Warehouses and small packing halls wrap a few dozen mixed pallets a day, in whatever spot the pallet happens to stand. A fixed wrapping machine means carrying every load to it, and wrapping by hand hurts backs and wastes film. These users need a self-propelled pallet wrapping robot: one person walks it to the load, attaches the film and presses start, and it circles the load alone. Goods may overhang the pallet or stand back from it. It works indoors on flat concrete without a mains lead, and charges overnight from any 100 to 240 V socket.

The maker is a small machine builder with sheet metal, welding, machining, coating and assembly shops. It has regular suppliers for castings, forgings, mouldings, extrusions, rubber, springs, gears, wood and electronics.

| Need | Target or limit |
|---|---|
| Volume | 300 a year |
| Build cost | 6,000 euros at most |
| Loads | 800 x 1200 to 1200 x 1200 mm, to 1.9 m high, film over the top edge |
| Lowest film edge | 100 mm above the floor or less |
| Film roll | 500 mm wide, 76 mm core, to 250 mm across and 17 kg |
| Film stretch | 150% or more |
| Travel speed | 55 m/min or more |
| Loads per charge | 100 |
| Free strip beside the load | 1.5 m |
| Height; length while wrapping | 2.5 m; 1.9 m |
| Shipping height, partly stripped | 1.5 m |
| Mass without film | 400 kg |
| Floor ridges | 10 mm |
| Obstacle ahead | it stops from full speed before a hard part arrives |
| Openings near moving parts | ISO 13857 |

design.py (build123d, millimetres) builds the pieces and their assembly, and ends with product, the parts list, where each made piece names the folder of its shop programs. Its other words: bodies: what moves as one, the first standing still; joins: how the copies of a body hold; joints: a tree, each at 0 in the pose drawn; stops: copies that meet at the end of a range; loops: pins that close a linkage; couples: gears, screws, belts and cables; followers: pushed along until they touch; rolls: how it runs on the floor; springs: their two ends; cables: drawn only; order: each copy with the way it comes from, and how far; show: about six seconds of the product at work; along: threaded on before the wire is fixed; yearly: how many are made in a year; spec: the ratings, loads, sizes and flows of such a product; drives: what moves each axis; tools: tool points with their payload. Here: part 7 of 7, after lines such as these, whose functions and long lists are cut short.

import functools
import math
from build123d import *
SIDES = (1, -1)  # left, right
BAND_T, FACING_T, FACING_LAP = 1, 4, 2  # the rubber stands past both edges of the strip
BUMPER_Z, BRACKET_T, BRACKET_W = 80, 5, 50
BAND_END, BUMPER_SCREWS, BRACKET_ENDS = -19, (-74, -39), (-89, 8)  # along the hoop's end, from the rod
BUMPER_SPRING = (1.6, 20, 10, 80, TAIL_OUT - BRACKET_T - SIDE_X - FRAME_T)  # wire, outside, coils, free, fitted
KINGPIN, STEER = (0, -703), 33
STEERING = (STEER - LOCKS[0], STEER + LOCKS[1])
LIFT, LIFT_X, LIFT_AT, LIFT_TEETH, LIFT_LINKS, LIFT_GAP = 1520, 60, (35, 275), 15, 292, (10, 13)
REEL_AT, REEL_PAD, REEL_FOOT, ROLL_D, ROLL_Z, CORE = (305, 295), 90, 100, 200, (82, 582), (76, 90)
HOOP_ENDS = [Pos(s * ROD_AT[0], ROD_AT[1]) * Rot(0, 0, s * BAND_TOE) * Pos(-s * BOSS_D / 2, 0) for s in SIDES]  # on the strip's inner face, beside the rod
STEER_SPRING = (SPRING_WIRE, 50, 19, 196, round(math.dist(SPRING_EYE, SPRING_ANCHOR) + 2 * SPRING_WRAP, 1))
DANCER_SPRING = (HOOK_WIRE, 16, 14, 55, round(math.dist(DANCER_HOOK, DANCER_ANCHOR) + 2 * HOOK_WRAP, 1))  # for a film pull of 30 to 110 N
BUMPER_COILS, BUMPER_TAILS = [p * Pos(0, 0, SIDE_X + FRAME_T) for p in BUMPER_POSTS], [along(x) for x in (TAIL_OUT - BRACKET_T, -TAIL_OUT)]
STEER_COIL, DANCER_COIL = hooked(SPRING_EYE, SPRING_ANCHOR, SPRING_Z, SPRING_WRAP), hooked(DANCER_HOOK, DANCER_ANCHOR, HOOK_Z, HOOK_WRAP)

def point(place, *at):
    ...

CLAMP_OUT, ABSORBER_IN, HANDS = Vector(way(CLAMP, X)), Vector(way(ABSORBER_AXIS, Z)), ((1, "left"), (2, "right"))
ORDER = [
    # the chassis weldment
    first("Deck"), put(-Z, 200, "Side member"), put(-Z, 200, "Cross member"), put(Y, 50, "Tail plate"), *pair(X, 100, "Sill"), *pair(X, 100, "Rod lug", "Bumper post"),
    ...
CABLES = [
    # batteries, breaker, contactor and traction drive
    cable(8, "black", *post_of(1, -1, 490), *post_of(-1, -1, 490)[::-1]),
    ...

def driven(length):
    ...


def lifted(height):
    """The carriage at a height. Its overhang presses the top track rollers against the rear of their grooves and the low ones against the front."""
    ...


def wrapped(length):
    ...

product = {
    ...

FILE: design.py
    "springs": [
        {"copy": "Steering spring-1", "from": ["steering", point(STEER_COIL, 0, 0, 0)], "to": ["chassis", point(STEER_COIL, 0, 0, STEER_SPRING[4])]},
        {"copy": "Dancer spring-1", "from": ["dancer", point(DANCER_COIL, 0, 0, 0)], "to": ["door", point(DANCER_COIL, 0, 0, DANCER_SPRING[4])]},
        {"copy": "Bumper band-1", **{end: [f"{name} bumper", point(p, s * BAND_T / 2, BAND_END, BUMPER_Z)] for end, p, s, (_, name) in zip(("from", "to"), HOOP_ENDS, SIDES, HANDS)}},
        *[{"copy": f"Bumper spring-{k}", "from": ["chassis", point(p, 0, 0, 0)], "to": [f"{name} bumper", point(p, 0, 0, BUMPER_SPRING[4])]} for (k, name), p in zip(HANDS, BUMPER_COILS)]],
    "drives": [
        # One motor and one brake serve both wheels through the differential; each is listed with half the torque
        # The controller ramps them at 0.5 m/s2, a third of what lifts the nose with the carriage up and the film pulling, and reverses only at a creep.
        # A bumper stop from the full 65 m/min takes 294 mm at the nose with the carriage up and a grip of 0.6: 35 to trip, 40 ms until the brake bites, and 215 of braking.
        # The hoop stands 320 mm ahead of the tiller, and far enough ahead of the shell to 240 mm from the centre line; further out, its slanting flank meets an obstacle first.
        *[{"joint": f"{name} wheel", "by": ["Transaxle case-1", f"Half shaft-{k}"], "rated": 29, "peak": 66, "speed": 500, "brake": True} for k, name in HANDS],
        {"joint": "lift", "by": ["Lift gearbox-1", "Lift shaft-1"], "rated": 1000, "peak": 1800, "speed": 84, "brake": True},
        {"joint": "fast roller", "by": ["Stretch motor-1", "Stretch shaft-1"], "rated": 5, "peak": 7.5, "speed": 2500}],
    "tools": [{"on": "Reel foot-1", "at": [*REEL_AT, sum(ROLL_Z) / 2], "payload_kg": 17}],
    "rolls": {"along": [0, -1, 0], "wheels": [["left wheel", "Drive tyre-1"], ["right wheel", "Drive tyre-2"]]},  # the steered front wheels roll too, and lead it round the load
    # Supply: two 12 V 100 Ah gel batteries in series give 24 V through a 100 A breaker, which is also their isolator; all that hangs on it unfused is 16 mm2.
    #   The charger (fused inlet, 24 V 15 A) feeds them through a 20 A fuse of the fuse block, and the chassis has its own earth wire.
    # Power rail, 24 V 100 A, behind the contactor: traction controller (75 A peak) > transaxle motor, its brake and Hall encoder; lift driver (20 A fuse, 4 mm2) > lift motor, its brake and encoder;
    #   carriage cable (20 A fuse, 2 x 2.5 mm2 and 8 signal cores) > M23 plug and socket > stretch driver, under the hood > stretch motor, dancer sensor; the door's and the trip plate's switches pass through its terminals.
    # Control rail, 24 V 5 A fuse: safety relay, sensors, and by the main cable the control board, which makes 5 V 1 A for its controller and talks RS-485 to the three drivers and the screen.
    # Safety relay: stop button, bumper switches, trip switches, door switch and brake release switch, each on two channels. Any of them drops the contactor, the drivers' enables and the coils
    #   of both brakes, which all lie on its contacts; so nothing drives while the brake is released by hand. It stays off until reset, and only resets with the contactor's mirror contact closed.
    # Its sixth input is the reverse button's two contacts, on their own screened lead, with test pulses that find a short between cores. If both close within 0.5 s, it passes over bumper and
    #   trip plate for 10 s at most, never over the others. Meanwhile its own contacts cut the forward and the lowering enable and select creep: the robot can only back off and raise its carriage.
    # Board inputs: steering angle (it sums the heading from this and the wheels' encoder, and so counts the laps), tiller sensor, forward button, low limit, charger inhibit and
    #   the relay's state (main cable); high limit, two knobs, three cycle buttons (own leads). Board outputs: beacon, and the relay's reset, from the third cycle button.
    "cables": CABLES,
    "order": ORDER,
    "show": [
        {"move": {"steering": STEER, "tiller": 35}, "seconds": 1},
        {"move": {**driven(400), "tiller": 0}, "seconds": 1},
        {"move": {**driven(1200), **wrapped(800), **lifted(LIFT / 2), "dancer": 20}, "seconds": 1.5, "steady": True},
        {"move": {**driven(1700), **wrapped(1300), **lifted(LIFT), "steering": STEERING[0], "dancer": 10}, "seconds": 1.5, "steady": True},
        {"move": {**driven(2500), **wrapped(2100), **lifted(0), "steering": STEER, "dancer": 20}, "seconds": 2, "steady": True}],
    "spec": {"grams": 331000, "volts": 24, "watts": 1150},
}
